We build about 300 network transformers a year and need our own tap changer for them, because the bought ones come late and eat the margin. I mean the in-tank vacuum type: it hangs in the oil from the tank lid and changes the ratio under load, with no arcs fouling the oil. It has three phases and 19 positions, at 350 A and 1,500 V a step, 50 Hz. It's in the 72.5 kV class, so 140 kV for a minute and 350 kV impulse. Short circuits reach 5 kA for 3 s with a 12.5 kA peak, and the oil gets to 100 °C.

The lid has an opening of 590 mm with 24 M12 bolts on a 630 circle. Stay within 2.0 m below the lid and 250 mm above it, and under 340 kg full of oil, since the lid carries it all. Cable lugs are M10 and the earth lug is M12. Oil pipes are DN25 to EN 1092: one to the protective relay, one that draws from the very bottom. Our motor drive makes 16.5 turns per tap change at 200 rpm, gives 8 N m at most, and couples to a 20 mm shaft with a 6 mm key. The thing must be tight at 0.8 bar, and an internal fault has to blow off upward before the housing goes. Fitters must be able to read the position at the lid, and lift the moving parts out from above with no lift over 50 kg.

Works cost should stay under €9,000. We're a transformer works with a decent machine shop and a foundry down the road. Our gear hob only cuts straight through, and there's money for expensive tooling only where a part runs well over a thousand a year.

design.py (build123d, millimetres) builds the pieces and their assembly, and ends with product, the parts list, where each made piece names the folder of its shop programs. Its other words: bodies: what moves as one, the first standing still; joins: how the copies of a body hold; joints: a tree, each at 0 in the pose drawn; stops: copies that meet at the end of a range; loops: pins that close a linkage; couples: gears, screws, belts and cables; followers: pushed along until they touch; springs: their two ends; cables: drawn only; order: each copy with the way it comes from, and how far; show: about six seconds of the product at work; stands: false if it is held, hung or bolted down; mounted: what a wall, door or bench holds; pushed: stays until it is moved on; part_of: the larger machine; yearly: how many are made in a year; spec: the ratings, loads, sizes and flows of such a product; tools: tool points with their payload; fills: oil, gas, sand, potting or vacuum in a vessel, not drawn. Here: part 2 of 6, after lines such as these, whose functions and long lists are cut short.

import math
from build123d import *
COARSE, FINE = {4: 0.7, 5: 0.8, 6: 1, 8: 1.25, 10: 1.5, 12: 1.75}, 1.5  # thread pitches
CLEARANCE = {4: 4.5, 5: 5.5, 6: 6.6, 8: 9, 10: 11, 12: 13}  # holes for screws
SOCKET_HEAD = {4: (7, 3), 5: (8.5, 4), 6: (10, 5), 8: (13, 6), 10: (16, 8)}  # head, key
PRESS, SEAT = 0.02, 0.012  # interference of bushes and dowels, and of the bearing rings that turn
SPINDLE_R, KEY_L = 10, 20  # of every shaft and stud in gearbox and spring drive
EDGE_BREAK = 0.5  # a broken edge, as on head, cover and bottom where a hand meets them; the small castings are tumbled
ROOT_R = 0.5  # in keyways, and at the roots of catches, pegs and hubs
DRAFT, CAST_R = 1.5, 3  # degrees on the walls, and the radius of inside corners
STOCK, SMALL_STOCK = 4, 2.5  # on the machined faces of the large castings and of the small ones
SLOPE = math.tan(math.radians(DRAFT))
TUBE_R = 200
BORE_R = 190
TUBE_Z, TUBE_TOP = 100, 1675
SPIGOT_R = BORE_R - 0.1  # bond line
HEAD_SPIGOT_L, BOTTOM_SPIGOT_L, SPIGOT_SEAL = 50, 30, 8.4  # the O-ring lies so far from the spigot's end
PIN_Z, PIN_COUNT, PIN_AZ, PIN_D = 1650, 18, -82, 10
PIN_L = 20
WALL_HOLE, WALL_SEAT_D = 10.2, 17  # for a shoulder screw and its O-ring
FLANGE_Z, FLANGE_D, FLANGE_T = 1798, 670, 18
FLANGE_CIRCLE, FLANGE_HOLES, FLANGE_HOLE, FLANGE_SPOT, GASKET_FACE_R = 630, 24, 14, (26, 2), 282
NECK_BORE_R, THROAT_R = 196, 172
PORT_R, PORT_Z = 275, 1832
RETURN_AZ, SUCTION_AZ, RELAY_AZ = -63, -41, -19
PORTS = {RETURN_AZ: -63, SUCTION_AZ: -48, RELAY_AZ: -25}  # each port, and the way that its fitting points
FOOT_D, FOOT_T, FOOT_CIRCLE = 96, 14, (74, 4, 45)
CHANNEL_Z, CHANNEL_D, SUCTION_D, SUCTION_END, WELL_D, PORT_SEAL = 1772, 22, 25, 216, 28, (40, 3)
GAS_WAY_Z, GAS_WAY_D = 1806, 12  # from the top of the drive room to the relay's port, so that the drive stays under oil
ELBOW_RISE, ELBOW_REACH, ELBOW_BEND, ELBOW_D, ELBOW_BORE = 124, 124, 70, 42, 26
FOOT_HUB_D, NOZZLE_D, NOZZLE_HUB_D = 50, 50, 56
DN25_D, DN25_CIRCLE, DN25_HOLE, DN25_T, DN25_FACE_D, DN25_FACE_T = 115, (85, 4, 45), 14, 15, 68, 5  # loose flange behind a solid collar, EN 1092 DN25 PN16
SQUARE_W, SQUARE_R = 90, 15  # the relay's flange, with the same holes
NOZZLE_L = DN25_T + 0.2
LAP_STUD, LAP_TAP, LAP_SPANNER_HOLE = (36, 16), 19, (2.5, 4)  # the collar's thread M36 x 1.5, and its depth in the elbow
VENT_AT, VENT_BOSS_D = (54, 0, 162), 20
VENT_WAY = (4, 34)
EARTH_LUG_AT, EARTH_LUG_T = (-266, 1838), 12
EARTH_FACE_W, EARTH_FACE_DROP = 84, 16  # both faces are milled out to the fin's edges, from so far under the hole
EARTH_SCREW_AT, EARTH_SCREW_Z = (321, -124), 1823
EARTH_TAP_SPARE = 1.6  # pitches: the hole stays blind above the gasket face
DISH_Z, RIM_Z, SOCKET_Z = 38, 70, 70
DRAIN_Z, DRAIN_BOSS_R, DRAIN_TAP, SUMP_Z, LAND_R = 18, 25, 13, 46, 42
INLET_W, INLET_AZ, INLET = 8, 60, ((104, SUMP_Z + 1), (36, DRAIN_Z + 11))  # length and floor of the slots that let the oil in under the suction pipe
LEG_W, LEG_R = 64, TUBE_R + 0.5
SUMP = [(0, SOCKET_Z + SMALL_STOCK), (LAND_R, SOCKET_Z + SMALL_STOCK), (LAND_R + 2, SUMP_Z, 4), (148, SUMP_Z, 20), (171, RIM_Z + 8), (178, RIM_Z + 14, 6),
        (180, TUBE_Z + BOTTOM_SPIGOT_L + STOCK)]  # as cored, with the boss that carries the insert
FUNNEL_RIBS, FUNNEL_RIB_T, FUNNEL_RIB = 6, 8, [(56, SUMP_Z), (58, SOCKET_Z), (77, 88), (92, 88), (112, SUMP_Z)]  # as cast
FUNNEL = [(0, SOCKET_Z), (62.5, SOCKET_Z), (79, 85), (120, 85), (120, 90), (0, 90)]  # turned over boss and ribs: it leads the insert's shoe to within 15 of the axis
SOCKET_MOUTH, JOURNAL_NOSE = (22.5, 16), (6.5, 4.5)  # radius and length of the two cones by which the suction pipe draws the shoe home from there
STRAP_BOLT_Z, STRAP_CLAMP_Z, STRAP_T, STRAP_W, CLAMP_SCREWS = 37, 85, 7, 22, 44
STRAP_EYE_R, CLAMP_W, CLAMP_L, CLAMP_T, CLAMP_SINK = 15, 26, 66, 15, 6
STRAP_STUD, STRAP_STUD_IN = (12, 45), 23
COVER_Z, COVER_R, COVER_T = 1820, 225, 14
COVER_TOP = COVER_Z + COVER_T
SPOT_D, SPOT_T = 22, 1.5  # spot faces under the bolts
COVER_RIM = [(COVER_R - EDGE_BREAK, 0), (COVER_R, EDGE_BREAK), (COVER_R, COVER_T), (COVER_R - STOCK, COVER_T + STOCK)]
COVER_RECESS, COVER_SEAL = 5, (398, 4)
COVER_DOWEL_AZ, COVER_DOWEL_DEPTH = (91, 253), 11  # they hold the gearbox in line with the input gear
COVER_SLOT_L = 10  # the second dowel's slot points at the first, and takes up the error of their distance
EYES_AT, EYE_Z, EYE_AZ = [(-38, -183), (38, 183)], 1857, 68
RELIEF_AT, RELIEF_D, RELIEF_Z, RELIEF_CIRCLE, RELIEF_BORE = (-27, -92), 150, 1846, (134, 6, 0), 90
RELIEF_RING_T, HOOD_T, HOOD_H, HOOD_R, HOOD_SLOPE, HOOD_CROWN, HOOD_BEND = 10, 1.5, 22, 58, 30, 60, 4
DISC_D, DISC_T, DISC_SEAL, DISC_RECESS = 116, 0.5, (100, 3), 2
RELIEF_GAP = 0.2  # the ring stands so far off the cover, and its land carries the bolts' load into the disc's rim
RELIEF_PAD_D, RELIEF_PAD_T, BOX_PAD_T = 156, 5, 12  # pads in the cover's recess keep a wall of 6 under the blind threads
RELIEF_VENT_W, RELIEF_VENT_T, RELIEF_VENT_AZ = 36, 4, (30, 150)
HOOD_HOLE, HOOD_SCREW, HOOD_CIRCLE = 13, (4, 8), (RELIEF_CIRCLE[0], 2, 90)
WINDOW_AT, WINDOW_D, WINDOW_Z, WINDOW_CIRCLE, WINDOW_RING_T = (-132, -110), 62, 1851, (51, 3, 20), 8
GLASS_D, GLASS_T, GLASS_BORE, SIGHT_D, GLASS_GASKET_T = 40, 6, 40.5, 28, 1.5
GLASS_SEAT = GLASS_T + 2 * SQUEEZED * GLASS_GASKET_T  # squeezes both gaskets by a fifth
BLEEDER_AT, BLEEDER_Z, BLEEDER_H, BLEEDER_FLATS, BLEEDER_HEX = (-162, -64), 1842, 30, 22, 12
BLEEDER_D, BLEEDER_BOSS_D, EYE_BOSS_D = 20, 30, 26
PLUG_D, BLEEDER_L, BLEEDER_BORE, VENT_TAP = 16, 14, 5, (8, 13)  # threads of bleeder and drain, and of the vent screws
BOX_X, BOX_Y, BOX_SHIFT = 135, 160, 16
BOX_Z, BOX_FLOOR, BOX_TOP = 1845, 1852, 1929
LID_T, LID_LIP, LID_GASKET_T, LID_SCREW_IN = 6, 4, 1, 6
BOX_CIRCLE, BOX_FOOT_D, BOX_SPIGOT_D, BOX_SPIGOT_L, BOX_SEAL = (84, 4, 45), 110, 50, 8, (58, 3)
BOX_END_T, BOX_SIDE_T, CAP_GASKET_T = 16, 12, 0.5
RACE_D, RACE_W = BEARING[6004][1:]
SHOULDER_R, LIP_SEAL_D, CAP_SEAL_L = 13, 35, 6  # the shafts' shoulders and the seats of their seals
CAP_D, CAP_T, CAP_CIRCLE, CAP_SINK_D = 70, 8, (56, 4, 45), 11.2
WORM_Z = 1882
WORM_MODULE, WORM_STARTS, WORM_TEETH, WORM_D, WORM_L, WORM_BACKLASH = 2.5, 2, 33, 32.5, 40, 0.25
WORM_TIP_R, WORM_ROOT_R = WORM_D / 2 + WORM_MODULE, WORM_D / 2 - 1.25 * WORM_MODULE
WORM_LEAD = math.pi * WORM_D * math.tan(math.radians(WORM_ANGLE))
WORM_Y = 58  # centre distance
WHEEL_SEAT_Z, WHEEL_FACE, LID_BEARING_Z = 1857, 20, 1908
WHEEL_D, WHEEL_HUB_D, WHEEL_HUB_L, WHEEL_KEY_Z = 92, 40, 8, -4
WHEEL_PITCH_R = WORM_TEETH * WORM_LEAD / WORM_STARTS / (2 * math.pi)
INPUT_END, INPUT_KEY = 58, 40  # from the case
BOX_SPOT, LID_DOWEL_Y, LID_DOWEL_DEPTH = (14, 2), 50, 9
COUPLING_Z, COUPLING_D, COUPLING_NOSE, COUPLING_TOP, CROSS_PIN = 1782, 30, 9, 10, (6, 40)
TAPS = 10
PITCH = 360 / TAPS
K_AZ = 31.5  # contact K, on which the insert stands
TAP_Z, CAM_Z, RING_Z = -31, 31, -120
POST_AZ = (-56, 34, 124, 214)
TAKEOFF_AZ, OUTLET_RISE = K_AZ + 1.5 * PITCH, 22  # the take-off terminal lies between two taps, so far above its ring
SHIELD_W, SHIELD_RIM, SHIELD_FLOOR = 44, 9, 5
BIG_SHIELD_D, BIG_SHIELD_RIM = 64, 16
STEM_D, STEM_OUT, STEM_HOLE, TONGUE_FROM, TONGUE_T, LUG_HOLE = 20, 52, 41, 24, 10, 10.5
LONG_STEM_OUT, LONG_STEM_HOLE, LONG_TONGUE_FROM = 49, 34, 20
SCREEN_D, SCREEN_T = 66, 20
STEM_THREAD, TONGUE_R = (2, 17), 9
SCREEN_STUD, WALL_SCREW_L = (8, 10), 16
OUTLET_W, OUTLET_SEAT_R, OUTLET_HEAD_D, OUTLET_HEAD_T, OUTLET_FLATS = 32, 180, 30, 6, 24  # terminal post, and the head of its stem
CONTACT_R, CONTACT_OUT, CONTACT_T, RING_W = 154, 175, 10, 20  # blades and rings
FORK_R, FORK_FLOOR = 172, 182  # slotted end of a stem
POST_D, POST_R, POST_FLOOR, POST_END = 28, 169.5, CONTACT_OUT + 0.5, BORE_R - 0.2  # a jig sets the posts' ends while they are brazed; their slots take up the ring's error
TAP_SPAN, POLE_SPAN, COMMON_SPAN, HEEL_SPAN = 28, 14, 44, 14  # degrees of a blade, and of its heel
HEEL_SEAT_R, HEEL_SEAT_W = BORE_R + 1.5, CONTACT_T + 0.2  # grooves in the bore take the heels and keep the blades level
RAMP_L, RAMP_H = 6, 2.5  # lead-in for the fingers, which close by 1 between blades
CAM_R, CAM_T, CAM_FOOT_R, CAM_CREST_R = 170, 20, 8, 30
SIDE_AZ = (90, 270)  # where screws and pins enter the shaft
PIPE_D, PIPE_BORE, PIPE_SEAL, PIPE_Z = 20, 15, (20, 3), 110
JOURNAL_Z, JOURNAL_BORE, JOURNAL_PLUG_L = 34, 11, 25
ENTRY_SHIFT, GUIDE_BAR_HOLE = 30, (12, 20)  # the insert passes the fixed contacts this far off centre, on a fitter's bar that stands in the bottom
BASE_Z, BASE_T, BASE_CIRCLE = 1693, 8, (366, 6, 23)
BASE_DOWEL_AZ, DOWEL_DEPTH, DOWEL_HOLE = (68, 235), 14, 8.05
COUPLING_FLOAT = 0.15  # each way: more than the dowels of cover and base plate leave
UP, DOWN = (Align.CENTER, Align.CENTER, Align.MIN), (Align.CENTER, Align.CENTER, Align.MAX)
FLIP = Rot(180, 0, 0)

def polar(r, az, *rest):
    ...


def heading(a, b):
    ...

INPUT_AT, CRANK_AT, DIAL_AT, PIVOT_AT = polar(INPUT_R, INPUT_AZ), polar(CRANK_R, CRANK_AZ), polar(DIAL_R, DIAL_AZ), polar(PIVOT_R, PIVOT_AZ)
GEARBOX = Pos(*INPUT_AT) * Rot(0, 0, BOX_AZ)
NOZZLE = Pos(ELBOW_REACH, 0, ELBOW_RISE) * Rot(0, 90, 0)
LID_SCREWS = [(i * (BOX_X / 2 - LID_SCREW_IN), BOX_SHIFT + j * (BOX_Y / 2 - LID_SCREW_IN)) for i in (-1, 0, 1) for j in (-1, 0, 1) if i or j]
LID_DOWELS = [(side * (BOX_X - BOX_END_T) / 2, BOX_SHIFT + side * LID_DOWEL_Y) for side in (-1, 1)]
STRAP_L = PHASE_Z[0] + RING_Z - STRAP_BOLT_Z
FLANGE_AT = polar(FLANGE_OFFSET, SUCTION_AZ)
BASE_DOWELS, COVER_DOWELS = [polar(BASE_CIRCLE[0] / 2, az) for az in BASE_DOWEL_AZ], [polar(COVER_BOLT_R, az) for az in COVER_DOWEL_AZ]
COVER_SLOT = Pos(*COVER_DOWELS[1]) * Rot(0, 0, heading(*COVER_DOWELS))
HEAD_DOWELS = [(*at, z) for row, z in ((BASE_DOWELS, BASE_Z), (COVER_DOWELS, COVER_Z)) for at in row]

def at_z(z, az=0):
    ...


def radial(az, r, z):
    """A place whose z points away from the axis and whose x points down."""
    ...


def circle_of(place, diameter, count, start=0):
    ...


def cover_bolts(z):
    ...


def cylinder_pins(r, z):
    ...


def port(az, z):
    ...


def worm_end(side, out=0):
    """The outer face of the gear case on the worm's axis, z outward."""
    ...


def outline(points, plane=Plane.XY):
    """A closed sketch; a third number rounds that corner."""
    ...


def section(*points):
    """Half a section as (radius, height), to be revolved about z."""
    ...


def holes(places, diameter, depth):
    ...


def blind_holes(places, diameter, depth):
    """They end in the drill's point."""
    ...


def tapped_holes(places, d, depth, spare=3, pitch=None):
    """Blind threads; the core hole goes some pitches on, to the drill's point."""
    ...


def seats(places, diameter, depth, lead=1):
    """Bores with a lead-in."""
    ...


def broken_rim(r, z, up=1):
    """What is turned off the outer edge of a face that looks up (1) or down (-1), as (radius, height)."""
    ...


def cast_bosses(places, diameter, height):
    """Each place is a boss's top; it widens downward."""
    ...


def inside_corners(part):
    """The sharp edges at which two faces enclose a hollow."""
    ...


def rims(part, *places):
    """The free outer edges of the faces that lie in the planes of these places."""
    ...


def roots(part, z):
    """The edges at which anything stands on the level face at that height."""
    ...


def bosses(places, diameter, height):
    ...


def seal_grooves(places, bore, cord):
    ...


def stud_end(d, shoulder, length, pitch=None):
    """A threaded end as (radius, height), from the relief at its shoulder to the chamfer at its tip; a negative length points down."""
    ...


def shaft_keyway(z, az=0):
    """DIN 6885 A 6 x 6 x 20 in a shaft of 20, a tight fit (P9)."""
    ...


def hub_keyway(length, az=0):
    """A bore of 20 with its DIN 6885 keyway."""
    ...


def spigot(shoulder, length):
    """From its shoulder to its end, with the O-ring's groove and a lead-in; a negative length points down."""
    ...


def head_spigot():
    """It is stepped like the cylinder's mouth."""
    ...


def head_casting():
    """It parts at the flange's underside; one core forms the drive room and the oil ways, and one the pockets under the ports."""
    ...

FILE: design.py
def make_head():
    shoulder, ledge, seat, pad, channel, earth = (z - FLANGE_Z for z in (TUBE_TOP, BASE_Z, COVER_Z, PORT_Z, CHANNEL_Z, EARTH_SCREW_Z))
    end = shoulder - HEAD_SPIGOT_L
    lug = Pos(EARTH_LUG_AT[0], 0, EARTH_LUG_AT[1] - FLANGE_Z)
    casting = head_casting()
    with BuildPart() as p:
        add(casting)
        revolve(section((COVER_R, shoulder), *head_spigot(), (0, end), (0, end - STOCK), (COVER_R, end - STOCK)), Axis.Z, mode=Mode.SUBTRACT)
        with BuildSketch():  # gasket face for the tank's lid
            with Locations(FLANGE_AT):
                Circle(FLANGE_D / 2 + 1)
                Circle(GASKET_FACE_R - 2, mode=Mode.SUBTRACT)
        extrude(amount=-STOCK, mode=Mode.SUBTRACT)
        add(Pos(*FLANGE_AT) * revolve(section(*broken_rim(FLANGE_D / 2, 0, -1)), Axis.Z, mode=Mode.PRIVATE), mode=Mode.SUBTRACT)
        holes([at_z(seat) * FLIP], 2 * COVER_R + 2, pad)
        revolve(section(*broken_rim(COVER_R, seat)), Axis.Z, mode=Mode.SUBTRACT)
        holes([(*EARTH_SCREW_AT, earth + STOCK)], 32, STOCK)
        holes([port(az, pad + STOCK) for az in PORTS], FOOT_D + 4, STOCK)
        with BuildPart(mode=Mode.SUBTRACT):  # the broken rims of the three pads
            with Locations(*[port(az, pad) for az in PORTS]):
                Cylinder(FOOT_D / 2 + 2, 2 * EDGE_BREAK, align=DOWN)
                Cone(FOOT_D / 2 + 1 + EDGE_BREAK, FOOT_D / 2 + 1 - EDGE_BREAK, 2 * EDGE_BREAK, align=DOWN, mode=Mode.SUBTRACT)
        # drive room, with the ledge for the base plate
        seats([at_z(seat)], 2 * NECK_BORE_R, seat - ledge, 0.5)
        tube = [radial(SUCTION_AZ, THROAT_R, channel) * FLIP]  # seat of the suction tube, drilled and reamed
        blind_holes(tube, SUCTION_D - 0.25, SUCTION_END - THROAT_R)
        holes(tube, SUCTION_D, SUCTION_END - THROAT_R)
        holes([radial(RELAY_AZ, PORT_R, GAS_WAY_Z - FLANGE_Z)], GAS_WAY_D, PORT_R - THROAT_R)
        seal_grooves([port(az, pad) for az in PORTS], *PORT_SEAL)
        tapped_holes([hole for az in PORTS for hole in circle_of(port(az, pad), *FOOT_CIRCLE)] + cover_bolts(seat), 10, 22)
        tapped_holes(circle_of(at_z(ledge), *BASE_CIRCLE), 8, 20)
        holes([(x, y, z - FLANGE_Z) for x, y, z in HEAD_DOWELS], 8 - PRESS, DOWEL_DEPTH)
        blind_holes(cylinder_pins(TUBE_R, PIN_Z - FLANGE_Z), PIN_D, PIN_L + 1)
        bolts = circle_of(Pos(*FLANGE_AT, FLANGE_T), FLANGE_CIRCLE, FLANGE_HOLES, SUCTION_AZ)
        seats(bolts, *FLANGE_SPOT, EDGE_BREAK)  # spot faces
        for mouth in (at_z(-FLANGE_SPOT[1]), at_z(-FLANGE_T) * FLIP):
            seats([bolt * mouth for bolt in bolts], FLANGE_HOLE, FLANGE_T - FLANGE_SPOT[1], EDGE_BREAK)
        with Locations(*[lug * Pos(0, side * EARTH_LUG_T, -EARTH_FACE_DROP) for side in (-1, 1)]):
            Box(EARTH_FACE_W, EARTH_LUG_T, EARTH_FACE_W, align=UP, mode=Mode.SUBTRACT)
        lug_faces = [lug * Rot(side * 90, 0, 0) * at_z(EARTH_LUG_T / 2) for side in (-1, 1)]
        chamfer(rims(p.part, at_z(shoulder), at_z(earth), lug * at_z(-EARTH_FACE_DROP), *lug_faces), EDGE_BREAK)
        holes([lug * Rot(90, 0, 0) * at_z(EARTH_LUG_T / 2)], CLEARANCE[12], EARTH_LUG_T)  # earth, cable lug M12
        tapped_holes([(*EARTH_SCREW_AT, earth)], 12, 16.2, EARTH_TAP_SPARE)
    return p.part


def sump_core():
    """The room in the bottom, round its boss and ribs"""
    half = FUNNEL_RIB_T / 2
    with BuildPart() as rib:
        extrude(outline(FUNNEL_RIB, Plane.XZ), half, both=True)
        extrude(outline([(-half, SUMP_Z), (half, SUMP_Z), (0, SUMP_Z + half / SLOPE)], Plane.YZ), TUBE_R, mode=Mode.INTERSECT)
    with BuildPart() as p:
        revolve(section(*SUMP, (0, SUMP[-1][1])), Axis.Z)
        with PolarLocations(0, FUNNEL_RIBS, K_AZ + 180 / FUNNEL_RIBS):
            add(rib.part, mode=Mode.SUBTRACT)
        fillet(ShapeList(roots(p.part, SUMP_Z)).filter_by(GeomType.LINE), CAST_R)
    return p.part


def journal_socket():
    """From its mouth to the seat of the journal's nose, as (radius, height)"""
    (mouth, lead), (tip, nose) = SOCKET_MOUTH, JOURNAL_NOSE
    return [(mouth, SOCKET_Z), (PIPE_D / 2, SOCKET_Z - lead), (PIPE_D / 2, JOURNAL_Z + nose), (tip, JOURNAL_Z)]


def bottom_casting():
    """It parts above the legs; a core forms the sump."""
    top, parting, sump = TUBE_Z + BOTTOM_SPIGOT_L + STOCK, TUBE_Z + STOCK, sump_core()
    with BuildPart() as leg:
        extrude(outline([(154, DISH_Z + 12), (157, 0, 3), (192, 0, 5), (LEG_R + SMALL_STOCK, 26), (LEG_R + SMALL_STOCK + SLOPE * (parting - 26), parting), (154, parting)], Plane.XZ), LEG_W, both=True)
        wide, narrow = LEG_W / 2 + SLOPE * parting / 2, LEG_W / 2 - SLOPE * parting / 2
        extrude(outline([(-narrow, 0), (narrow, 0), (wide, parting), (-wide, parting)], Plane.YZ), 2 * TUBE_R, mode=Mode.INTERSECT)
    with BuildPart() as p:
        revolve(section((0, DRAIN_Z - SMALL_STOCK), (DRAIN_BOSS_R, DRAIN_Z - SMALL_STOCK), (DRAIN_BOSS_R + 2, DISH_Z, 4), (152, DISH_Z, 25), (176, RIM_Z, 6), (192, RIM_Z, 6), (TUBE_R - 0.3, 90, 20), (TUBE_R + 0.1, parting),
                        (SPIGOT_R + STOCK + 0.8, parting, CAST_R), (SPIGOT_R + STOCK, top), (0, top)), Axis.Z)
        with Locations(*[at_z(0, az) for az in POST_AZ]):
            add(leg.part)
        fillet([edge for edge in inside_corners(p.part) if edge.center().Z < parting - 1], CAST_R)
        add(sump, mode=Mode.SUBTRACT)
    return p.part


def strap_pads(part):
    """The milled faces of the bottom's legs."""
    return [face for az in POST_AZ for face in part.faces().filter_by(Plane(radial(az, 0, 0))) if abs(face.center().dot(Vector(polar(1, az))) - LEG_R) < 0.01]


def make_bottom():
    top = TUBE_Z + BOTTOM_SPIGOT_L
    casting = bottom_casting()
    with BuildPart() as p:
        add(casting)
        revolve(section((COVER_R, TUBE_Z), *spigot(TUBE_Z, BOTTOM_SPIGOT_L), (0, top), (0, top + STOCK), (COVER_R, top + STOCK)), Axis.Z, mode=Mode.SUBTRACT)
        revolve(section(*FUNNEL), Axis.Z, mode=Mode.SUBTRACT)
        holes([at_z(DRAIN_Z)], 2 * LAND_R, STOCK)
        with Locations(*[radial(az, LEG_R, TUBE_Z / 2) for az in POST_AZ]):  # pads for the straps
            Box(TUBE_Z + 10, 2 * LEG_W, 10, align=UP, mode=Mode.SUBTRACT)
        chamfer([edge for pad in strap_pads(p.part) for edge in pad.outer_wire().edges().sort_by(Axis.Z)[1:]], EDGE_BREAK)
        revolve(section(*broken_rim(DRAIN_BOSS_R, DRAIN_Z, -1)), Axis.Z, mode=Mode.SUBTRACT)
        revolve(section((0, SOCKET_Z), *journal_socket(), (0, JOURNAL_Z)), Axis.Z, mode=Mode.SUBTRACT)
        tapped_holes([at_z(DRAIN_Z) * FLIP], PLUG_D, DRAIN_TAP, pitch=FINE)  # drain, DIN 908 M16 x 1.5
        for length, floor in INLET:
            with BuildSketch(Plane(at_z(floor, K_AZ + INLET_AZ))):
                SlotOverall(length, INLET_W)
            extrude(amount=SOCKET_Z - floor, mode=Mode.SUBTRACT)
        blind_holes([polar(-ENTRY_SHIFT, K_AZ, SOCKET_Z)], *GUIDE_BAR_HOLE)
        tapped_holes([radial(az, LEG_R, STRAP_BOLT_Z) for az in POST_AZ], STRAP_STUD[0], STRAP_STUD_IN + 1)
        tapped_holes([radial(az, LEG_R, STRAP_CLAMP_Z) * Pos(0, side * CLAMP_SCREWS / 2) for az in POST_AZ for side in (-1, 1)], 6, 13)
    return p.part


def saddle():
    """Hollows the back of a fitting to lie on the cylinder."""
    with Locations(Pos(0, 0, -TUBE_R) * Rot(0, 90, 0)):
        Cylinder(TUBE_R, 400, mode=Mode.SUBTRACT)


def cored_holes(places, diameter, depth):
    """Their pins taper by 3 degrees, to this diameter at the far end."""
    with Locations(*places):
        Cone(diameter / 2, diameter / 2 + 2 * SLOPE * depth, depth, align=DOWN, mode=Mode.SUBTRACT)


def shield(length):
    """A dished screen round the fixings in the wall."""
    with BuildPart() as p:
        with BuildSketch(Plane.XY.offset(-2)):
            SlotCenterToCenter(length, SHIELD_W) if length else Circle(SHIELD_W / 2)
        extrude(amount=SHIELD_RIM + 2, taper=2)
        with BuildSketch(Plane.XY.offset(SHIELD_RIM)):
            SlotCenterToCenter(length, SHIELD_W - 6) if length else Circle(SHIELD_W / 2 - 3)
        extrude(amount=SHIELD_FLOOR - SHIELD_RIM, taper=10, mode=Mode.SUBTRACT)
        fillet(p.edges().group_by(Axis.Z)[-1], 1.2)
        fillet(inside_corners(p.part), 1)
        saddle()
    return p.part


def make_tap_shield():
    with BuildPart() as p:
        add(shield(CAM_Z - TAP_Z))
        cored_holes([(-TAP_Z, 0, SHIELD_FLOOR)], STEM_D + 0.5, SHIELD_FLOOR + 1)
        cored_holes([(-CAM_Z, 0, SHIELD_FLOOR)], WALL_HOLE + 0.2, SHIELD_FLOOR + 1)
    return p.part


def make_ring_shield():
    with BuildPart() as p:
        add(shield(0))
        cored_holes([at_z(SHIELD_FLOOR)], WALL_HOLE + 0.2, SHIELD_FLOOR + 1)
    return p.part


def make_terminal_shield():
    r, bore = BIG_SHIELD_D / 2, STEM_D / 2 + 0.25
    hollow = [(24.6, -3), (25.7, 10, 1.2), (28.5, 10, 1.2), (29.3, -3)]  # the rim is cored from behind
    with BuildPart() as p:
        revolve(section((bore - 0.15, -3), *hollow, (r, -3), (r, -0.5), (r - 0.7, BIG_SHIELD_RIM, 5), (23, BIG_SHIELD_RIM, 2.5), (22, SHIELD_FLOOR, 1), (bore + 0.3, SHIELD_FLOOR)), Axis.Z)
        saddle()
    return p.part


def tie_strap_casting():
    back, taper = LEG_R - TUBE_R, 2 * SLOPE * STRAP_T
    with BuildPart() as p:
        extrude(outline([(-STRAP_W / 2, back), (STRAP_W / 2, back), (STRAP_W / 2 - taper, back + STRAP_T), (taper - STRAP_W / 2, back + STRAP_T)], Plane.YZ), STRAP_L)
        with Locations((STRAP_L, 0, back)):
            Cone(STRAP_EYE_R, STRAP_EYE_R - taper, STRAP_T, align=UP)
        fillet(inside_corners(p.part), 6)
        extrude(outline([(0, -2), (SHIELD_W / 2 + 1, -2), (SHIELD_W / 2 + 2, back), (0, back)], Plane.XZ), STRAP_W / 2, both=True)  # its neck lies on the cylinder too
        saddle()
        Hole(SHIELD_W / 2 - 2)
        add(shield(0))
    return p.part


def make_tie_strap():
    with BuildPart() as p:
        add(tie_strap_casting())
        holes([at_z(SHIELD_FLOOR)], WALL_HOLE, 10)
        holes([Pos(STRAP_L, 0) * FLIP], CLEARANCE[12], 10)
    return p.part


def make_strap_clamp():
    with BuildPart() as p:
        with BuildSketch():
            RectangleRounded(CLAMP_W, CLAMP_L, 3)
        extrude(amount=CLAMP_T)
        chamfer(p.edges().group_by(Axis.Z)[-1], 1)
        Box(CLAMP_W, STRAP_W + 0.5, STRAP_T, align=UP, mode=Mode.SUBTRACT)
        with Locations(*[(0, side * CLAMP_SCREWS / 2, CLAMP_T) for side in (-1, 1)]):
            CounterBoreHole(CLEARANCE[6] / 2, SOCKET_HEAD[6][0] / 2 + 0.5, CLAMP_SINK)
    return p.part


def elbow_run():
    with BuildLine(Plane.XZ) as run:
        FilletPolyline((0, 0), (0, ELBOW_RISE), (ELBOW_REACH, ELBOW_RISE), radius=ELBOW_BEND)
    return run.line


def cast_disc(diameter, z0, z1):
    """A disc on edge in the mould: both faces fall away from the parting at y = 0."""
    r, rise = diameter / 2 + 1, SLOPE * (diameter / 2 + 1)
    with BuildPart() as p:
        extrude(outline([(-r, z0), (0, z0 - rise), (r, z0), (r, z1), (0, z1 + rise), (-r, z1)], Plane.YZ), r, both=True)
        Cylinder(diameter / 2, 200, mode=Mode.INTERSECT)
    return p.part


def elbow_casting():
    """Without its bore, which the core forms."""
    hub, collar, pipe = FOOT_HUB_D / 2, NOZZLE_HUB_D / 2, ELBOW_D / 2 - 0.5
    foot, vent, tip = cast_disc(FOOT_D, -SMALL_STOCK, FOOT_T + 1.5), cast_disc(VENT_BOSS_D, -VENT_WAY[1], SMALL_STOCK), cast_disc(NOZZLE_HUB_D + 2, -3 * NOZZLE_L, SMALL_STOCK)
    with BuildPart() as nozzle:
        revolve(section((0, 2 * SMALL_STOCK), (collar, 2 * SMALL_STOCK), (collar, -NOZZLE_L - 4, CAST_R), (pipe, -NOZZLE_L - 20), (0, -NOZZLE_L - 20)), Axis.Z)
        add(tip, mode=Mode.INTERSECT)
    run = elbow_run()
    with BuildPart() as p:
        with BuildSketch():
            Circle(ELBOW_D / 2)
        sweep(path=run)
        add(Pos(*VENT_AT) * vent)
        fillet(inside_corners(p.part), CAST_R)
        revolve(section((0, FOOT_T), (hub + 5, FOOT_T), (hub + 5, FOOT_T + 1), (hub - 1, FOOT_T + 3, CAST_R), (pipe, 2 * FOOT_T), (0, 2 * FOOT_T)), Axis.Z)
        add([foot, NOZZLE * nozzle.part])
    return p.part


def make_elbow():
    r = NOZZLE_D / 2 - 0.1
    casting, run = elbow_casting(), elbow_run()
    with BuildPart() as seat:  # of the loose flange
        revolve(section((r - 1, 0), (r, -1), (r, -NOZZLE_L), (NOZZLE_D, -NOZZLE_L), (NOZZLE_D, 0)), Axis.Z)
    with BuildPart() as p:
        add(casting)
        holes([Pos(), NOZZLE * FLIP], FOOT_D + 2, 2 * SMALL_STOCK)
        holes([Pos(*VENT_AT) * FLIP], VENT_BOSS_D + 4, 2 * SMALL_STOCK)
        add(NOZZLE * seat.part, mode=Mode.SUBTRACT)
        with BuildSketch(Plane.XY.offset(FOOT_T)):  # the foot's back
            Circle(FOOT_D / 2 + 1)
            Circle(FOOT_HUB_D / 2, mode=Mode.SUBTRACT)
        extrude(amount=6, mode=Mode.SUBTRACT)
        with BuildSketch():
            Circle(ELBOW_BORE / 2)
        sweep(path=run, mode=Mode.SUBTRACT)
        holes(circle_of(at_z(FOOT_T), *FOOT_CIRCLE), CLEARANCE[10], FOOT_T)
        holes([NOZZLE], LAP_STUD[0], LAP_TAP)
        holes([NOZZLE], LAP_STUD[0] - FINE, LAP_TAP + 3 * FINE)
        tapped_holes([VENT_AT], *VENT_TAP)
        holes([VENT_AT], *VENT_WAY)
    return p.part


def loose_flange(shape):
    """It swivels on an elbow, and draws the collar onto the gasket."""
    top = at_z(DN25_T)
    with BuildPart() as p:
        extrude(shape, DN25_T)
        chamfer(p.edges().group_by(Axis.Z)[-1], 1)
        Hole(NOZZLE_D / 2)
        holes(circle_of(top, *DN25_CIRCLE), DN25_HOLE, DN25_T)
    return p.part


def make_round_flange():
    with BuildSketch() as flat:
        Circle(DN25_D / 2)
    return loose_flange(flat.sketch)


def make_square_flange():
    with BuildSketch() as flat:
        RectangleRounded(SQUARE_W, SQUARE_W, SQUARE_R)
    return loose_flange(flat.sketch)


def make_lap_collar():
    """The raised face. It is screwed into the elbow with sealant, after the flange; the bolts squeeze it between flange and gasket and leave its thread unloaded."""
    (d, length), bore, r = LAP_STUD, ELBOW_BORE / 2, DN25_FACE_D / 2
    with BuildPart() as p:
        revolve(section((bore, -length), *stud_end(d, 0, -length, FINE)[::-1], (r, 0), (r, DN25_FACE_T), (bore, DN25_FACE_T)), Axis.Z)
        blind_holes([radial(az, r, DN25_FACE_T / 2) for az in SIDE_AZ], *LAP_SPANNER_HOLE)  # for a pin spanner
    return p.part


def make_port_blank():
    with BuildPart() as p:
        Cylinder(FOOT_D / 2, FOOT_T, align=UP)
        chamfer(p.edges().group_by(Axis.Z)[-1], 1)
        holes(circle_of(at_z(FOOT_T), *FOOT_CIRCLE), CLEARANCE[10], FOOT_T)
    return p.part


# ---- Cover and its fittings

def cover_bosses():
    """The machined top and the diameter of the seats for rupture disc, window, bleeder and lifting eyes."""
    tops = [(RELIEF_AT, RELIEF_Z, RELIEF_D), (WINDOW_AT, WINDOW_Z, WINDOW_D), (BLEEDER_AT, BLEEDER_Z, BLEEDER_BOSS_D), *[(at, EYE_Z, EYE_BOSS_D) for at in EYES_AT]]
    return [(Pos(*at, z - COVER_Z), d) for at, z, d in tops]


def cover_facings():
    """How wide each boss is faced. The window's cut also takes the webs between it and the disc's seat."""
    return [(place, d + (12 if d == WINDOW_D else 2)) for place, d in cover_bosses()]


def cover_casting():
    """It parts at the floor of the recess in its underside."""
    top, recess = COVER_T + SPOT_T, NECK_BORE_R - 4
    (relief, _), (window, _), *small = cover_bosses()
    with BuildPart() as twin:  # the seats of rupture disc and window run into each other
        with BuildSketch(Plane.XY.offset(WINDOW_Z - COVER_Z + STOCK)):
            for at, d in ((RELIEF_AT, RELIEF_D), (WINDOW_AT, WINDOW_D)):
                with Locations(at):
                    Circle(d / 2 + 0.5)
            fillet([v for v in vertices() if math.dist((v.X, v.Y), RELIEF_AT) + math.dist((v.X, v.Y), WINDOW_AT) < (RELIEF_D + WINDOW_D) / 2 + 2], 6)
        extrude(amount=top - (WINDOW_Z - COVER_Z + STOCK), taper=-DRAFT)
    with BuildPart() as p:
        revolve(section((0, COVER_RECESS), (recess - 1, COVER_RECESS, CAST_R), (recess + 1, -STOCK), (COVER_R + STOCK - 0.3, -STOCK), (COVER_R + STOCK, COVER_RECESS), (COVER_R + STOCK - 0.3, top), (0, top)), Axis.Z)
        for at, d, height in ((INPUT_AT, BOX_FOOT_D, BOX_PAD_T), (RELIEF_AT, RELIEF_PAD_D, RELIEF_PAD_T)):
            cast_bosses([Pos(*at, COVER_RECESS - height) * FLIP], d, height)
        add(twin.part)
        fillet(inside_corners(p.part), CAST_R)
        for place, d in small:
            foot = top - place.position.Z
            boss = section((0, foot - 2), (d / 2 + 6, foot - 2), (d / 2 + 6, foot - 0.2), (d / 2 - SLOPE * foot, foot, CAST_R), (d / 2 - SLOPE * STOCK, STOCK), (0, STOCK))
            add(place * revolve(boss, Axis.Z, mode=Mode.PRIVATE))
        cored_holes([relief * at_z(WINDOW_Z - RELIEF_Z + STOCK)], RELIEF_BORE - 3 * STOCK, 32 + RELIEF_PAD_T)
        cored_holes([window * at_z(STOCK)], SIGHT_D - 2 * STOCK, 32)
    return p.part


def make_cover():
    relief, window, bleeder, *eyes = (place for place, _ in cover_bosses())
    pad = GEARBOX * at_z(COVER_T)
    casting = cover_casting()
    with BuildPart() as p:
        add(casting)
        revolve(section((NECK_BORE_R - 8, 0), *COVER_RIM, (COVER_R + 2 * STOCK, COVER_T + STOCK), (COVER_R + 2 * STOCK, -STOCK), (NECK_BORE_R - 8, -STOCK)), Axis.Z, mode=Mode.SUBTRACT)
        for place, d in cover_facings():
            holes([place * FLIP], d, 3 * STOCK)
        chamfer(rims(p.part, window, bleeder, eyes[0]), EDGE_BREAK)
        chamfer(rims(p.part, relief), EDGE_BREAK)
        seal_grooves([FLIP], *COVER_SEAL)
        holes(cover_bolts(COVER_T), CLEARANCE[10], COVER_T)
        seats(cover_bolts(COVER_T + SPOT_T), SPOT_D, SPOT_T, EDGE_BREAK)
        holes([Pos(*COVER_DOWELS[0]) * FLIP], DOWEL_HOLE, COVER_DOWEL_DEPTH)
        with BuildSketch(Plane(COVER_SLOT)):
            SlotOverall(COVER_SLOT_L, DOWEL_HOLE)
        extrude(amount=COVER_DOWEL_DEPTH, mode=Mode.SUBTRACT)
        tapped_holes(eyes, 10, 20)
        holes([relief], RELIEF_BORE, 40)
        holes([relief], DISC_D + 1, DISC_RECESS)
        seal_grooves([relief * at_z(-DISC_RECESS)], *DISC_SEAL)
        tapped_holes(circle_of(relief, *RELIEF_CIRCLE), 6, 15.2)
        holes([window], SIGHT_D, 40)
        holes([window], GLASS_BORE, GLASS_SEAT)
        tapped_holes(circle_of(window, *WINDOW_CIRCLE), 5, 10)
        holes([bleeder], PLUG_D, 30)
        seats([pad * at_z(SPOT_T)], BOX_FOOT_D + 2, SPOT_T, EDGE_BREAK)
        seats([pad], BOX_SPIGOT_D, COVER_T + BOX_PAD_T)
        seal_grooves([pad], *BOX_SEAL)
        tapped_holes(circle_of(pad, *BOX_CIRCLE), 6, 10.5)
    return p.part


def make_window_gasket():
    return ring(SIGHT_D + 2, GLASS_D, GLASS_GASKET_T)


def make_relief_ring():
    with BuildPart() as p:
        Cylinder(RELIEF_D / 2, RELIEF_RING_T, align=UP)
        Cylinder(DISC_D / 2, DISC_RECESS - DISC_T + RELIEF_GAP, align=DOWN)  # the land that clamps the disc
        Hole(RELIEF_BORE / 2)
        with Locations(*[at_z(RELIEF_RING_T, az) for az in RELIEF_VENT_AZ]):
            Box(RELIEF_D + 2, RELIEF_VENT_W, RELIEF_VENT_T, align=DOWN, mode=Mode.SUBTRACT)  # drains under the hood
        holes(circle_of(at_z(RELIEF_RING_T), *HOOD_CIRCLE), HOOD_SCREW[0], RELIEF_RING_T)
        holes(circle_of(at_z(RELIEF_RING_T), *RELIEF_CIRCLE), CLEARANCE[6], RELIEF_RING_T)
    return p.part


def make_relief_hood():
    """A weather cap. Its holes clear the ring's bolts; its two plastic screws tear at 1 bar, so a burst disc throws it off and vents through the whole bore."""
    shift = HOOD_T * math.tan(math.radians(HOOD_SLOPE / 2))
    crown = HOOD_R - (HOOD_H - HOOD_T) / math.tan(math.radians(HOOD_SLOPE))
    with BuildPart() as p:
        revolve(section((0, HOOD_H - HOOD_T), (crown, HOOD_H - HOOD_T, HOOD_CROWN), (HOOD_R, 0, HOOD_BEND + HOOD_T), (RELIEF_D / 2, 0), (RELIEF_D / 2, HOOD_T),
                        (HOOD_R + shift, HOOD_T, HOOD_BEND), (crown + shift, HOOD_H, HOOD_CROWN + HOOD_T), (0, HOOD_H)), Axis.Z)
        holes(circle_of(at_z(HOOD_T), *RELIEF_CIRCLE), HOOD_HOLE, HOOD_T)
        holes(circle_of(at_z(HOOD_T), *HOOD_CIRCLE), CLEARANCE[HOOD_SCREW[0]], HOOD_T)
    return p.part


def make_window_ring():
    with BuildPart() as p:
        revolve(section((SIGHT_D / 2, 0), (WINDOW_D / 2, 0), (WINDOW_D / 2, WINDOW_RING_T, 1), (19, WINDOW_RING_T), (SIGHT_D / 2, 3)), Axis.Z)
        holes(circle_of(at_z(WINDOW_RING_T), *WINDOW_CIRCLE), CLEARANCE[5], WINDOW_RING_T)
    return p.part


def make_bleeder():
    with BuildPart() as p:
        hexagon(BLEEDER_FLATS, 0, BLEEDER_HEX)
        revolve(section((0, -BLEEDER_L), *stud_end(PLUG_D, 0, -BLEEDER_L, FINE)[::-1], (BLEEDER_D / 2, 0), (BLEEDER_D / 2, BLEEDER_H, 1), (0, BLEEDER_H)), Axis.Z)
        tapped_holes([at_z(BLEEDER_H)], *VENT_TAP)
        holes([at_z(BLEEDER_H)], BLEEDER_BORE, BLEEDER_H + BLEEDER_L)
    return p.part


# ---- Top gearbox

def gear_case_casting():
    """It parts at the rim; the room inside is drawn with the mould."""
    under, floor, top = BOX_Z - COVER_TOP, BOX_FLOOR - COVER_TOP, BOX_TOP - COVER_TOP + SMALL_STOCK
    near, far, lean = BOX_SHIFT - BOX_Y / 2, BOX_SHIFT + BOX_Y / 2, SLOPE * (top - under)
    with BuildPart() as room:
        with BuildSketch(Plane.XY.offset(top)):
            with Locations((0, BOX_SHIFT)):
                Rectangle(BOX_X - 2 * BOX_END_T, BOX_Y - 2 * BOX_SIDE_T)
        extrude(amount=floor - top, taper=DRAFT)
        fillet(room.edges().group_by(Axis.Z)[0].sort_by(Axis.Y)[-1], 26)
        fillet([edge for face in room.faces().sort_by(Axis.X)[::len(room.faces()) - 1] for edge in face.edges() if edge.center().Z < top - 1] + [room.edges().group_by(Axis.Z)[0].sort_by(Axis.Y)[0]], 5)
    with BuildPart() as p:
        extrude(outline([(near + lean, under, 4), (far - lean, under, 32), (far, top), (near, top)], Plane.YZ), BOX_X, both=True)
        end = BOX_X / 2 + SMALL_STOCK
        extrude(outline([(-end, under), (end, under), (end + lean, top), (-end - lean, top)], Plane.XZ), BOX_Y, both=True, mode=Mode.INTERSECT)
        foot, nose = BOX_FOOT_D / 2, BOX_SPIGOT_D / 2 + SMALL_STOCK
        revolve(section((0, -BOX_SPIGOT_L - SMALL_STOCK), (nose, -BOX_SPIGOT_L - SMALL_STOCK), (nose + 0.3, -SMALL_STOCK, CAST_R), (foot - 0.4, -SMALL_STOCK), (foot, under + 1), (0, under + 1)), Axis.Z)
        fillet(inside_corners(p.part), CAST_R)
        add(room.part, mode=Mode.SUBTRACT)
        boss = WHEEL_SEAT_Z - COVER_TOP + SMALL_STOCK
        revolve(section((0, floor - 1), (33, floor - 1), (33, floor), (28.3, floor, CAST_R), (28, boss), (0, boss)), Axis.Z)
    return p.part


def make_gear_case():
    down = Pos(0, 0, -COVER_TOP)
    floor, top, seat = BOX_FLOOR - COVER_TOP, BOX_TOP - COVER_TOP, at_z(WHEEL_SEAT_Z - COVER_TOP)
    ends = [down * worm_end(side) for side in (-1, 1)]
    casting = gear_case_casting()
    with BuildPart() as p:
        add(casting)
        with Locations(at_z(top)):
            Box(BOX_X, 2 * BOX_Y, top + BOX_SPIGOT_L, align=DOWN, mode=Mode.INTERSECT)
        nose = BOX_SPIGOT_D / 2 - 0.05  # this spigot centres the case on the cover
        revolve(section((nose - 1, -BOX_SPIGOT_L), (nose, 1 - BOX_SPIGOT_L), (nose, 0), (BOX_FOOT_D, 0), (BOX_FOOT_D, -BOX_SPIGOT_L)), Axis.Z, mode=Mode.SUBTRACT)
        holes([seat * FLIP], 60, STOCK)
        seats([seat], RACE_D, RACE_W)
        holes([seat], 30, 40)
        seats([at_z(-BOX_SPIGOT_L) * FLIP], LIP_SEAL_D, BOX_SPIGOT_L)
        seats(ends, RACE_D, BOX_X / 2)
        tapped_holes([hole for end in ends for hole in circle_of(end, *CAP_CIRCLE)], 5, 9)
        holes(circle_of(at_z(floor), *BOX_CIRCLE), CLEARANCE[6], floor)
        holes(circle_of(at_z(floor), *BOX_CIRCLE), *BOX_SPOT)
        tapped_holes([(*at, top) for at in LID_SCREWS], 6, 15)
        holes([(*at, top) for at in LID_DOWELS], 5 - PRESS, LID_DOWEL_DEPTH)
    return p.part


def gear_lid_casting():
    """It parts at the plate's top."""
    boss = BOX_TOP + LID_GASKET_T - LID_BEARING_Z
    with BuildPart() as p:
        with BuildSketch(Plane.XY.offset(LID_T + SMALL_STOCK)):
            with Locations((0, BOX_SHIFT)):
                RectangleRounded(BOX_X + 2 * LID_LIP, BOX_Y + 2 * LID_LIP, 8)
        extrude(amount=-LID_T - 2 * SMALL_STOCK, taper=DRAFT)
        cast_bosses([at_z(-boss - SMALL_STOCK) * FLIP], 56, boss)
        fillet(inside_corners(p.part), CAST_R)
    return p.part


def make_gear_lid():
    boss = at_z(LID_BEARING_Z - BOX_TOP - LID_GASKET_T) * FLIP
    casting = gear_lid_casting()
    with BuildPart() as p:
        add(casting)
        holes([at_z(LID_T) * FLIP, boss * FLIP], 2 * BOX_Y, STOCK)
        with BuildSketch():  # gasket face
            Circle(BOX_Y)
            with Locations((0, BOX_SHIFT)):
                RectangleRounded(BOX_X - 2 * BOX_END_T - 4, BOX_Y - 2 * BOX_SIDE_T - 4, 6, mode=Mode.SUBTRACT)
        extrude(amount=-STOCK, mode=Mode.SUBTRACT)
        seats([boss], RACE_D, RACE_W + 0.3)  # end play of the output shaft
        holes([boss], 34, 16)
        holes([(*at, LID_T) for at in LID_SCREWS], CLEARANCE[6], LID_T)
        holes([(*at, LID_T) for at in LID_DOWELS], 5 + PRESS, LID_T)
    return p.part

def make_lid_gasket():
    with BuildPart() as p:
        with BuildSketch():
            with Locations((0, BOX_SHIFT)):
                RectangleRounded(BOX_X, BOX_Y, 2)
                RectangleRounded(BOX_X - 2 * BOX_END_T, BOX_Y - 2 * BOX_SIDE_T, 5, mode=Mode.SUBTRACT)
        extrude(amount=LID_GASKET_T)
        holes([(*at, LID_GASKET_T) for at in LID_SCREWS], CLEARANCE[6], LID_GASKET_T)
        holes([(*at, LID_GASKET_T) for at in LID_DOWELS], CLEARANCE[5], LID_GASKET_T)
    return p.part


def make_cap_gasket():
    with BuildPart() as p:
        Cylinder(CAP_D / 2, CAP_GASKET_T, align=UP)
        Hole(RACE_D / 2 + 0.25)
        holes(circle_of(at_z(CAP_GASKET_T), *CAP_CIRCLE), CLEARANCE[5], CAP_GASKET_T)
    return p.part


def bearing_cap():
    """Its spigot stops 0.1 short of the outer ring."""
    end, inner, outer = RACE_W - BOX_END_T - CAP_GASKET_T + 0.1, LIP_SEAL_D / 2, RACE_D / 2 - 0.05
    with BuildPart() as p:
        revolve(section((0, 0), (inner, 0), (inner, end + 1.5), (inner + 0.6, end), (outer - 0.5, end), (outer, end + 0.5), (outer, 0), (CAP_D / 2, 0), (CAP_D / 2, CAP_T, 1), (0, CAP_T)), Axis.Z)
        with Locations(*circle_of(at_z(CAP_T), *CAP_CIRCLE)):
            CounterSinkHole(CLEARANCE[5] / 2, CAP_SINK_D / 2, counter_sink_angle=90)
    return p.part


def make_blind_cap():
    with BuildPart() as p:
        add(bearing_cap())
    return p.part


def make_seal_cap():
    with BuildPart() as p:
        add(bearing_cap())
        holes([FLIP], LIP_SEAL_D, CAP_SEAL_L)
        holes([FLIP], 2 * SPINDLE_R + 2, CAP_T)
    return p.part


def worm_gap(r):
    """Half the width of the worm's groove at that radius."""
    return WORM_LEAD / WORM_STARTS / 4 + 0.08 + (r - WORM_D / 2) * math.tan(math.radians(20))


def worm_spindle():
    r, fit, body = SPINDLE_R, SPINDLE_R + SEAT / 2, SHOULDER_R - 0.5
    seat, end = BOX_X / 2 - BOX_END_T, BOX_X / 2 + INPUT_END
    race, half, core = seat + RACE_W, WORM_L / 2, WORM_ROOT_R - 0.05
    with BuildPart() as p:
        revolve(section((0, -race), (r - 1, -race), (fit, 1 - race), (fit, -seat, ROOT_R), (body, -seat), (body, -half, ROOT_R), (core, -half), (core, half), (body, half, ROOT_R),
                        (body, seat), (fit, seat, ROOT_R), (fit, race), (r, race + 1), (r, end - 3), (r - 1.2, end), (0, end)), Axis.Z)
        shaft_keyway(BOX_X / 2 + INPUT_KEY, -90)  # for the motor drive's coupling
    return p.part


def make_worm_shaft():
    tip, root = WORM_TIP_R, WORM_ROOT_R
    with BuildPart() as groove:
        with BuildLine() as path:
            Helix(WORM_LEAD, WORM_LEAD, WORM_D / 2)
        sweep(section((root, -worm_gap(root)), (tip + 0.5, -worm_gap(tip + 0.5)), (tip + 0.5, worm_gap(tip + 0.5)), (root, worm_gap(root))), path.line, is_frenet=True)
    with BuildPart() as p:
        Cylinder(tip, WORM_L, rotation=(0, 0, 45))
        for k in range(-5, 4):
            with Locations((0, 0, k * WORM_LEAD / WORM_STARTS)):
                add(groove.part, mode=Mode.SUBTRACT)
        add(worm_spindle())
    return p.part


def wheel_gap(z):
    """One tooth gap at that height: all that the worm's thread sweeps as the two roll together, with backlash and a round root."""
    def flank(r, side):
        angles = []
        for az in (k / 4 for k in range(-120, 121)):
            x, y = polar(r, az)
            on_worm = math.hypot(WORM_Y - x, z)
            if on_worm <= WORM_TIP_R:
                half = (WORM_LEAD / WORM_STARTS + WORM_BACKLASH) / 2 - worm_gap(on_worm)
                along = WORM_LEAD * math.atan2(z, WORM_Y - x) / (2 * math.pi) + side * half
                angles.append(az - math.degrees((y - along) / WHEEL_PITCH_R))
        return polar(r, max(angles) if side > 0 else min(angles))

    deepest = WORM_Y - math.sqrt(WORM_TIP_R**2 - z**2) + 0.1
    radii = [deepest + (WHEEL_D / 2 + 0.3 - deepest) * share for share in (0, 0.15, 0.4, 0.7, 1)]
    right, left = ([flank(r, side) for r in radii] for side in (-1, 1))
    root = polar(deepest - 0.25 * WORM_MODULE, (heading((0, 0), right[0]) + heading((0, 0), left[0])) / 2)
    with BuildSketch(Plane.XY.offset(z)) as flat:
        with BuildLine():
            Spline(*right[::-1], root, *left)
            Line(left[-1], right[-1])
        make_face()
    return flat.sketch


def make_worm_wheel():
    """Its flanks envelop the worm, and bear on it along lines across the face."""
    sections = [wheel_gap(k * (WHEEL_FACE + 1) / 6) for k in range(-3, 4)]
    with BuildPart() as gap:
        loft(sections)
    with BuildPart() as p:
        Cylinder(WHEEL_D / 2, WHEEL_FACE)
        Torus(WORM_Y, WORM_D / 2 - WORM_MODULE, mode=Mode.SUBTRACT)  # throat
        bosses([at_z(-WHEEL_FACE / 2) * FLIP], WHEEL_HUB_D, WHEEL_HUB_L)
        with PolarLocations(0, WORM_TEETH, 180 / WORM_TEETH):
            add(gap.part, mode=Mode.SUBTRACT)
        hub_keyway(WHEEL_FACE)
    return p.part


def make_wheel_spacer():
    with BuildPart() as p:
        Cylinder(SHOULDER_R, WORM_Z - WHEEL_FACE / 2 - WHEEL_HUB_L - WHEEL_SEAT_Z, align=UP)
        Hole(SPINDLE_R + 0.25)
    return p.part


def make_output_shaft():
    r, fit, collar = SPINDLE_R, SPINDLE_R + SEAT / 2, WHEEL_FACE / 2
    end, seat, bearing, top = (z - WORM_Z for z in (COUPLING_Z - COUPLING_NOSE, WHEEL_SEAT_Z - RACE_W, LID_BEARING_Z, LID_BEARING_Z + RACE_W))
    with BuildPart() as p:
        revolve(section((0, end), (r - 1.2, end), (r, end + 3), (r, seat - 1), (fit, seat), (fit, collar), (SHOULDER_R, collar),
                        (SHOULDER_R, bearing), (fit, bearing), (fit, top - 1), (r - 1, top), (0, top)), Axis.Z)
        shaft_keyway(WHEEL_KEY_Z)
        holes([radial(0, r, COUPLING_Z - WORM_Z)], CROSS_PIN[0] - PRESS, 2 * r)
    return p.part


def make_coupling_pilot():
    """Leads the output shaft into the input gear as the cover is lowered."""
    bore, r = SPINDLE_R + 0.01, COUPLING_D / 2 - COUPLING_FLOAT
    with BuildPart() as p:
        revolve(section((bore, -COUPLING_NOSE), (SPINDLE_R + 2, -COUPLING_NOSE), (r, 4 - COUPLING_NOSE), (r, COUPLING_TOP), (bore, COUPLING_TOP)), Axis.Z)
        holes([radial(0, COUPLING_D / 2, 0)], CROSS_PIN[0] - PRESS, COUPLING_D)
    return p.part


# ---- Terminals and fixed contacts

def stem_shank():
    """From the wall outward: thread M20 x 1.5, and the step down to the tongue."""
    r, fit, (start, end) = STEM_D / 2, STEM_D / 2 - 0.05, STEM_THREAD
    return [(fit, start), (r, start), (r, end), (TONGUE_R, end + 1)]


def tongue(start, end, hole):
    """Two flats and the hole for a cable lug M10."""
    with Locations(*[(0, side * (TONGUE_T / 2 + 5), start) for side in (-1, 1)]):
        Box(STEM_D, 10, end - start, align=UP, mode=Mode.SUBTRACT)
    holes([Pos(0, -STEM_D / 2, hole) * Rot(90, 0, 0)], LUG_HOLE, STEM_D)


def fork(floor):
    """The slot that is brazed over a blade or ring"""
    with Locations((0, 0, floor - TUBE_R)):
        Box(CONTACT_T + 0.1, 40, 20, align=DOWN, mode=Mode.SUBTRACT)


def make_tap_stem():
    inner = FORK_R - TUBE_R
    with BuildPart() as p:
        revolve(section((0, inner), (STEM_D / 2 - 0.05, inner), *stem_shank(), (TONGUE_R, STEM_OUT, 2), (0, STEM_OUT)), Axis.Z)
        tongue(TONGUE_FROM, STEM_OUT, STEM_HOLE)
        fork(FORK_FLOOR)
    return p.part


def make_selector_stem():
    inner, (d, length) = FORK_R - TUBE_R, SCREEN_STUD
    with BuildPart() as p:
        revolve(section((0, inner), (STEM_D / 2 - 0.05, inner), *stem_shank(), (TONGUE_R, LONG_STEM_OUT), *stud_end(d, LONG_STEM_OUT, length), (0, LONG_STEM_OUT + length)), Axis.Z)
        tongue(LONG_TONGUE_FROM, LONG_STEM_OUT, LONG_STEM_HOLE)
        fork(FORK_FLOOR)
    return p.part


def make_takeoff_stem():
    """Its nut draws its head onto the terminal post, whose step holds one flat."""
    seat, r = OUTLET_SEAT_R - TUBE_R, OUTLET_HEAD_D / 2
    with BuildPart() as p:
        revolve(section((0, seat - OUTLET_HEAD_T), (r, seat - OUTLET_HEAD_T), (r, seat), (STEM_D / 2 - 0.05, seat), *stem_shank(), (TONGUE_R, STEM_OUT, 2), (0, STEM_OUT)), Axis.Z)
        Box(OUTLET_FLATS - 0.1, 4 * r, 4 * STEM_OUT, mode=Mode.INTERSECT)
        tongue(TONGUE_FROM, STEM_OUT, STEM_HOLE)
    return p.part


def make_screen_cap():
    with BuildPart() as p:
        revolve(section((0, 0), (SCREEN_D / 2, 0, 9), (SCREEN_D / 2, SCREEN_T, 9), (0, SCREEN_T)), Axis.Z)
        tapped_holes([FLIP], SCREEN_STUD[0], SCREEN_STUD[1] + 2)
    return p.part


def blade(span):
    """An arc that the fingers ride onto by its ramps; its heel lies in a groove of the wall on both sides of the stem."""
    half = CONTACT_T / 2
    with BuildPart() as p:
        revolve(outline([(CONTACT_R, RAMP_H - half), (CONTACT_R + RAMP_H, -half), (HEEL_SEAT_R, -half), (HEEL_SEAT_R, half), (CONTACT_R + RAMP_H, half), (CONTACT_R, half - RAMP_H)], Plane.XZ.rotated((0, 0, -span / 2))), Axis.Z, span)
        for side in (-1, 1):
            if span > HEEL_SPAN:
                flank = [(CONTACT_OUT, span), (HEEL_SEAT_R + 0.1, HEEL_SPAN), (210, HEEL_SPAN), (210, span + 6), (CONTACT_OUT, span + 6)]
                extrude(outline([polar(r, side * angle / 2) for r, angle in flank]), half, both=True, mode=Mode.SUBTRACT)
            for face in (-1, 1):
                ramp = [(0, face * (half - RAMP_H)), (-side * RAMP_L, face * half), (0, face * half)]
                extrude(outline(ramp, Plane.YZ.rotated((0, 0, side * span / 2))), TUBE_R, mode=Mode.SUBTRACT)
        extrude(outline([(FORK_FLOOR, -12.5, 2.5), (TUBE_R, -12.5), (TUBE_R, 12.5), (FORK_FLOOR, 12.5, 2.5)]), half, both=True, mode=Mode.SUBTRACT)
    return p.part


def make_tap_blade():
    return blade(TAP_SPAN)


def make_pole_blade():
    return blade(POLE_SPAN)


def make_common_blade():
    return blade(COMMON_SPAN)


def make_takeoff_ring():
    """Flat bar rolled on edge; its ends meet in the slot of the terminal post and are brazed with it."""
    with BuildPart() as p:
        Cylinder(CONTACT_OUT, CONTACT_T)
        Hole(CONTACT_OUT - RING_W)
    return p.part


def post_ends():
    """The slot for the ring, and the rounded end that lies on the wall."""
    fork(POST_FLOOR)
    with Locations(Pos(0, 0, -TUBE_R) * Rot(0, 90, 0)):
        Cylinder(POST_END, TUBE_R, mode=Mode.INTERSECT)


def make_ring_post():
    with BuildPart() as p:
        bosses([at_z(POST_R - TUBE_R)], POST_D, BORE_R - POST_R)
        post_ends()
        holes([at_z(BORE_R - TUBE_R)], 8, BORE_R - POST_R)
        holes([at_z(BORE_R - TUBE_R)], WALL_HOLE, 2.5)
    return p.part


def make_terminal_post():
    step, top, inner, seat = OUTLET_RISE - OUTLET_FLATS / 2, -OUTLET_RISE - OUTLET_W / 2, POST_R - TUBE_R, OUTLET_SEAT_R - TUBE_R
    with BuildPart() as p:
        extrude(outline([(step, inner), (step, 0), (top, 0), (top, seat), (-step, seat), (-step, inner)], Plane.XZ), OUTLET_W / 2, both=True)
        fillet(p.edges().filter_by(Axis.Z).group_by(Axis.X)[0], OUTLET_HEAD_D / 2)
        post_ends()
        holes([Pos(-OUTLET_RISE, 0)], STEM_D + 0.5, -seat)
    return p.part


def cam_track(lobe, lift):
    """The room inside one track: a circle with a lobe after each tap."""
    rise, top, leave, fall = lobe
    with BuildSketch() as flat:
        with BuildLine():
            for az in (k * PITCH for k in range(TAPS)):
                Line(polar(CAM_R, az + rise), polar(CAM_R - lift, az + top))
                CenterArc((0, 0), CAM_R - lift, az + top, leave - top)
                Line(polar(CAM_R - lift, az + leave), polar(CAM_R, az + fall))
                CenterArc((0, 0), CAM_R, az + fall, PITCH + rise - fall)
        make_face()
        for r, rounding in ((CAM_R, CAM_FOOT_R), (CAM_R - lift, CAM_CREST_R)):
            fillet([v for v in flat.vertices() if abs(math.hypot(v.X, v.Y) - r) < 0.01], rounding)
    return flat.sketch
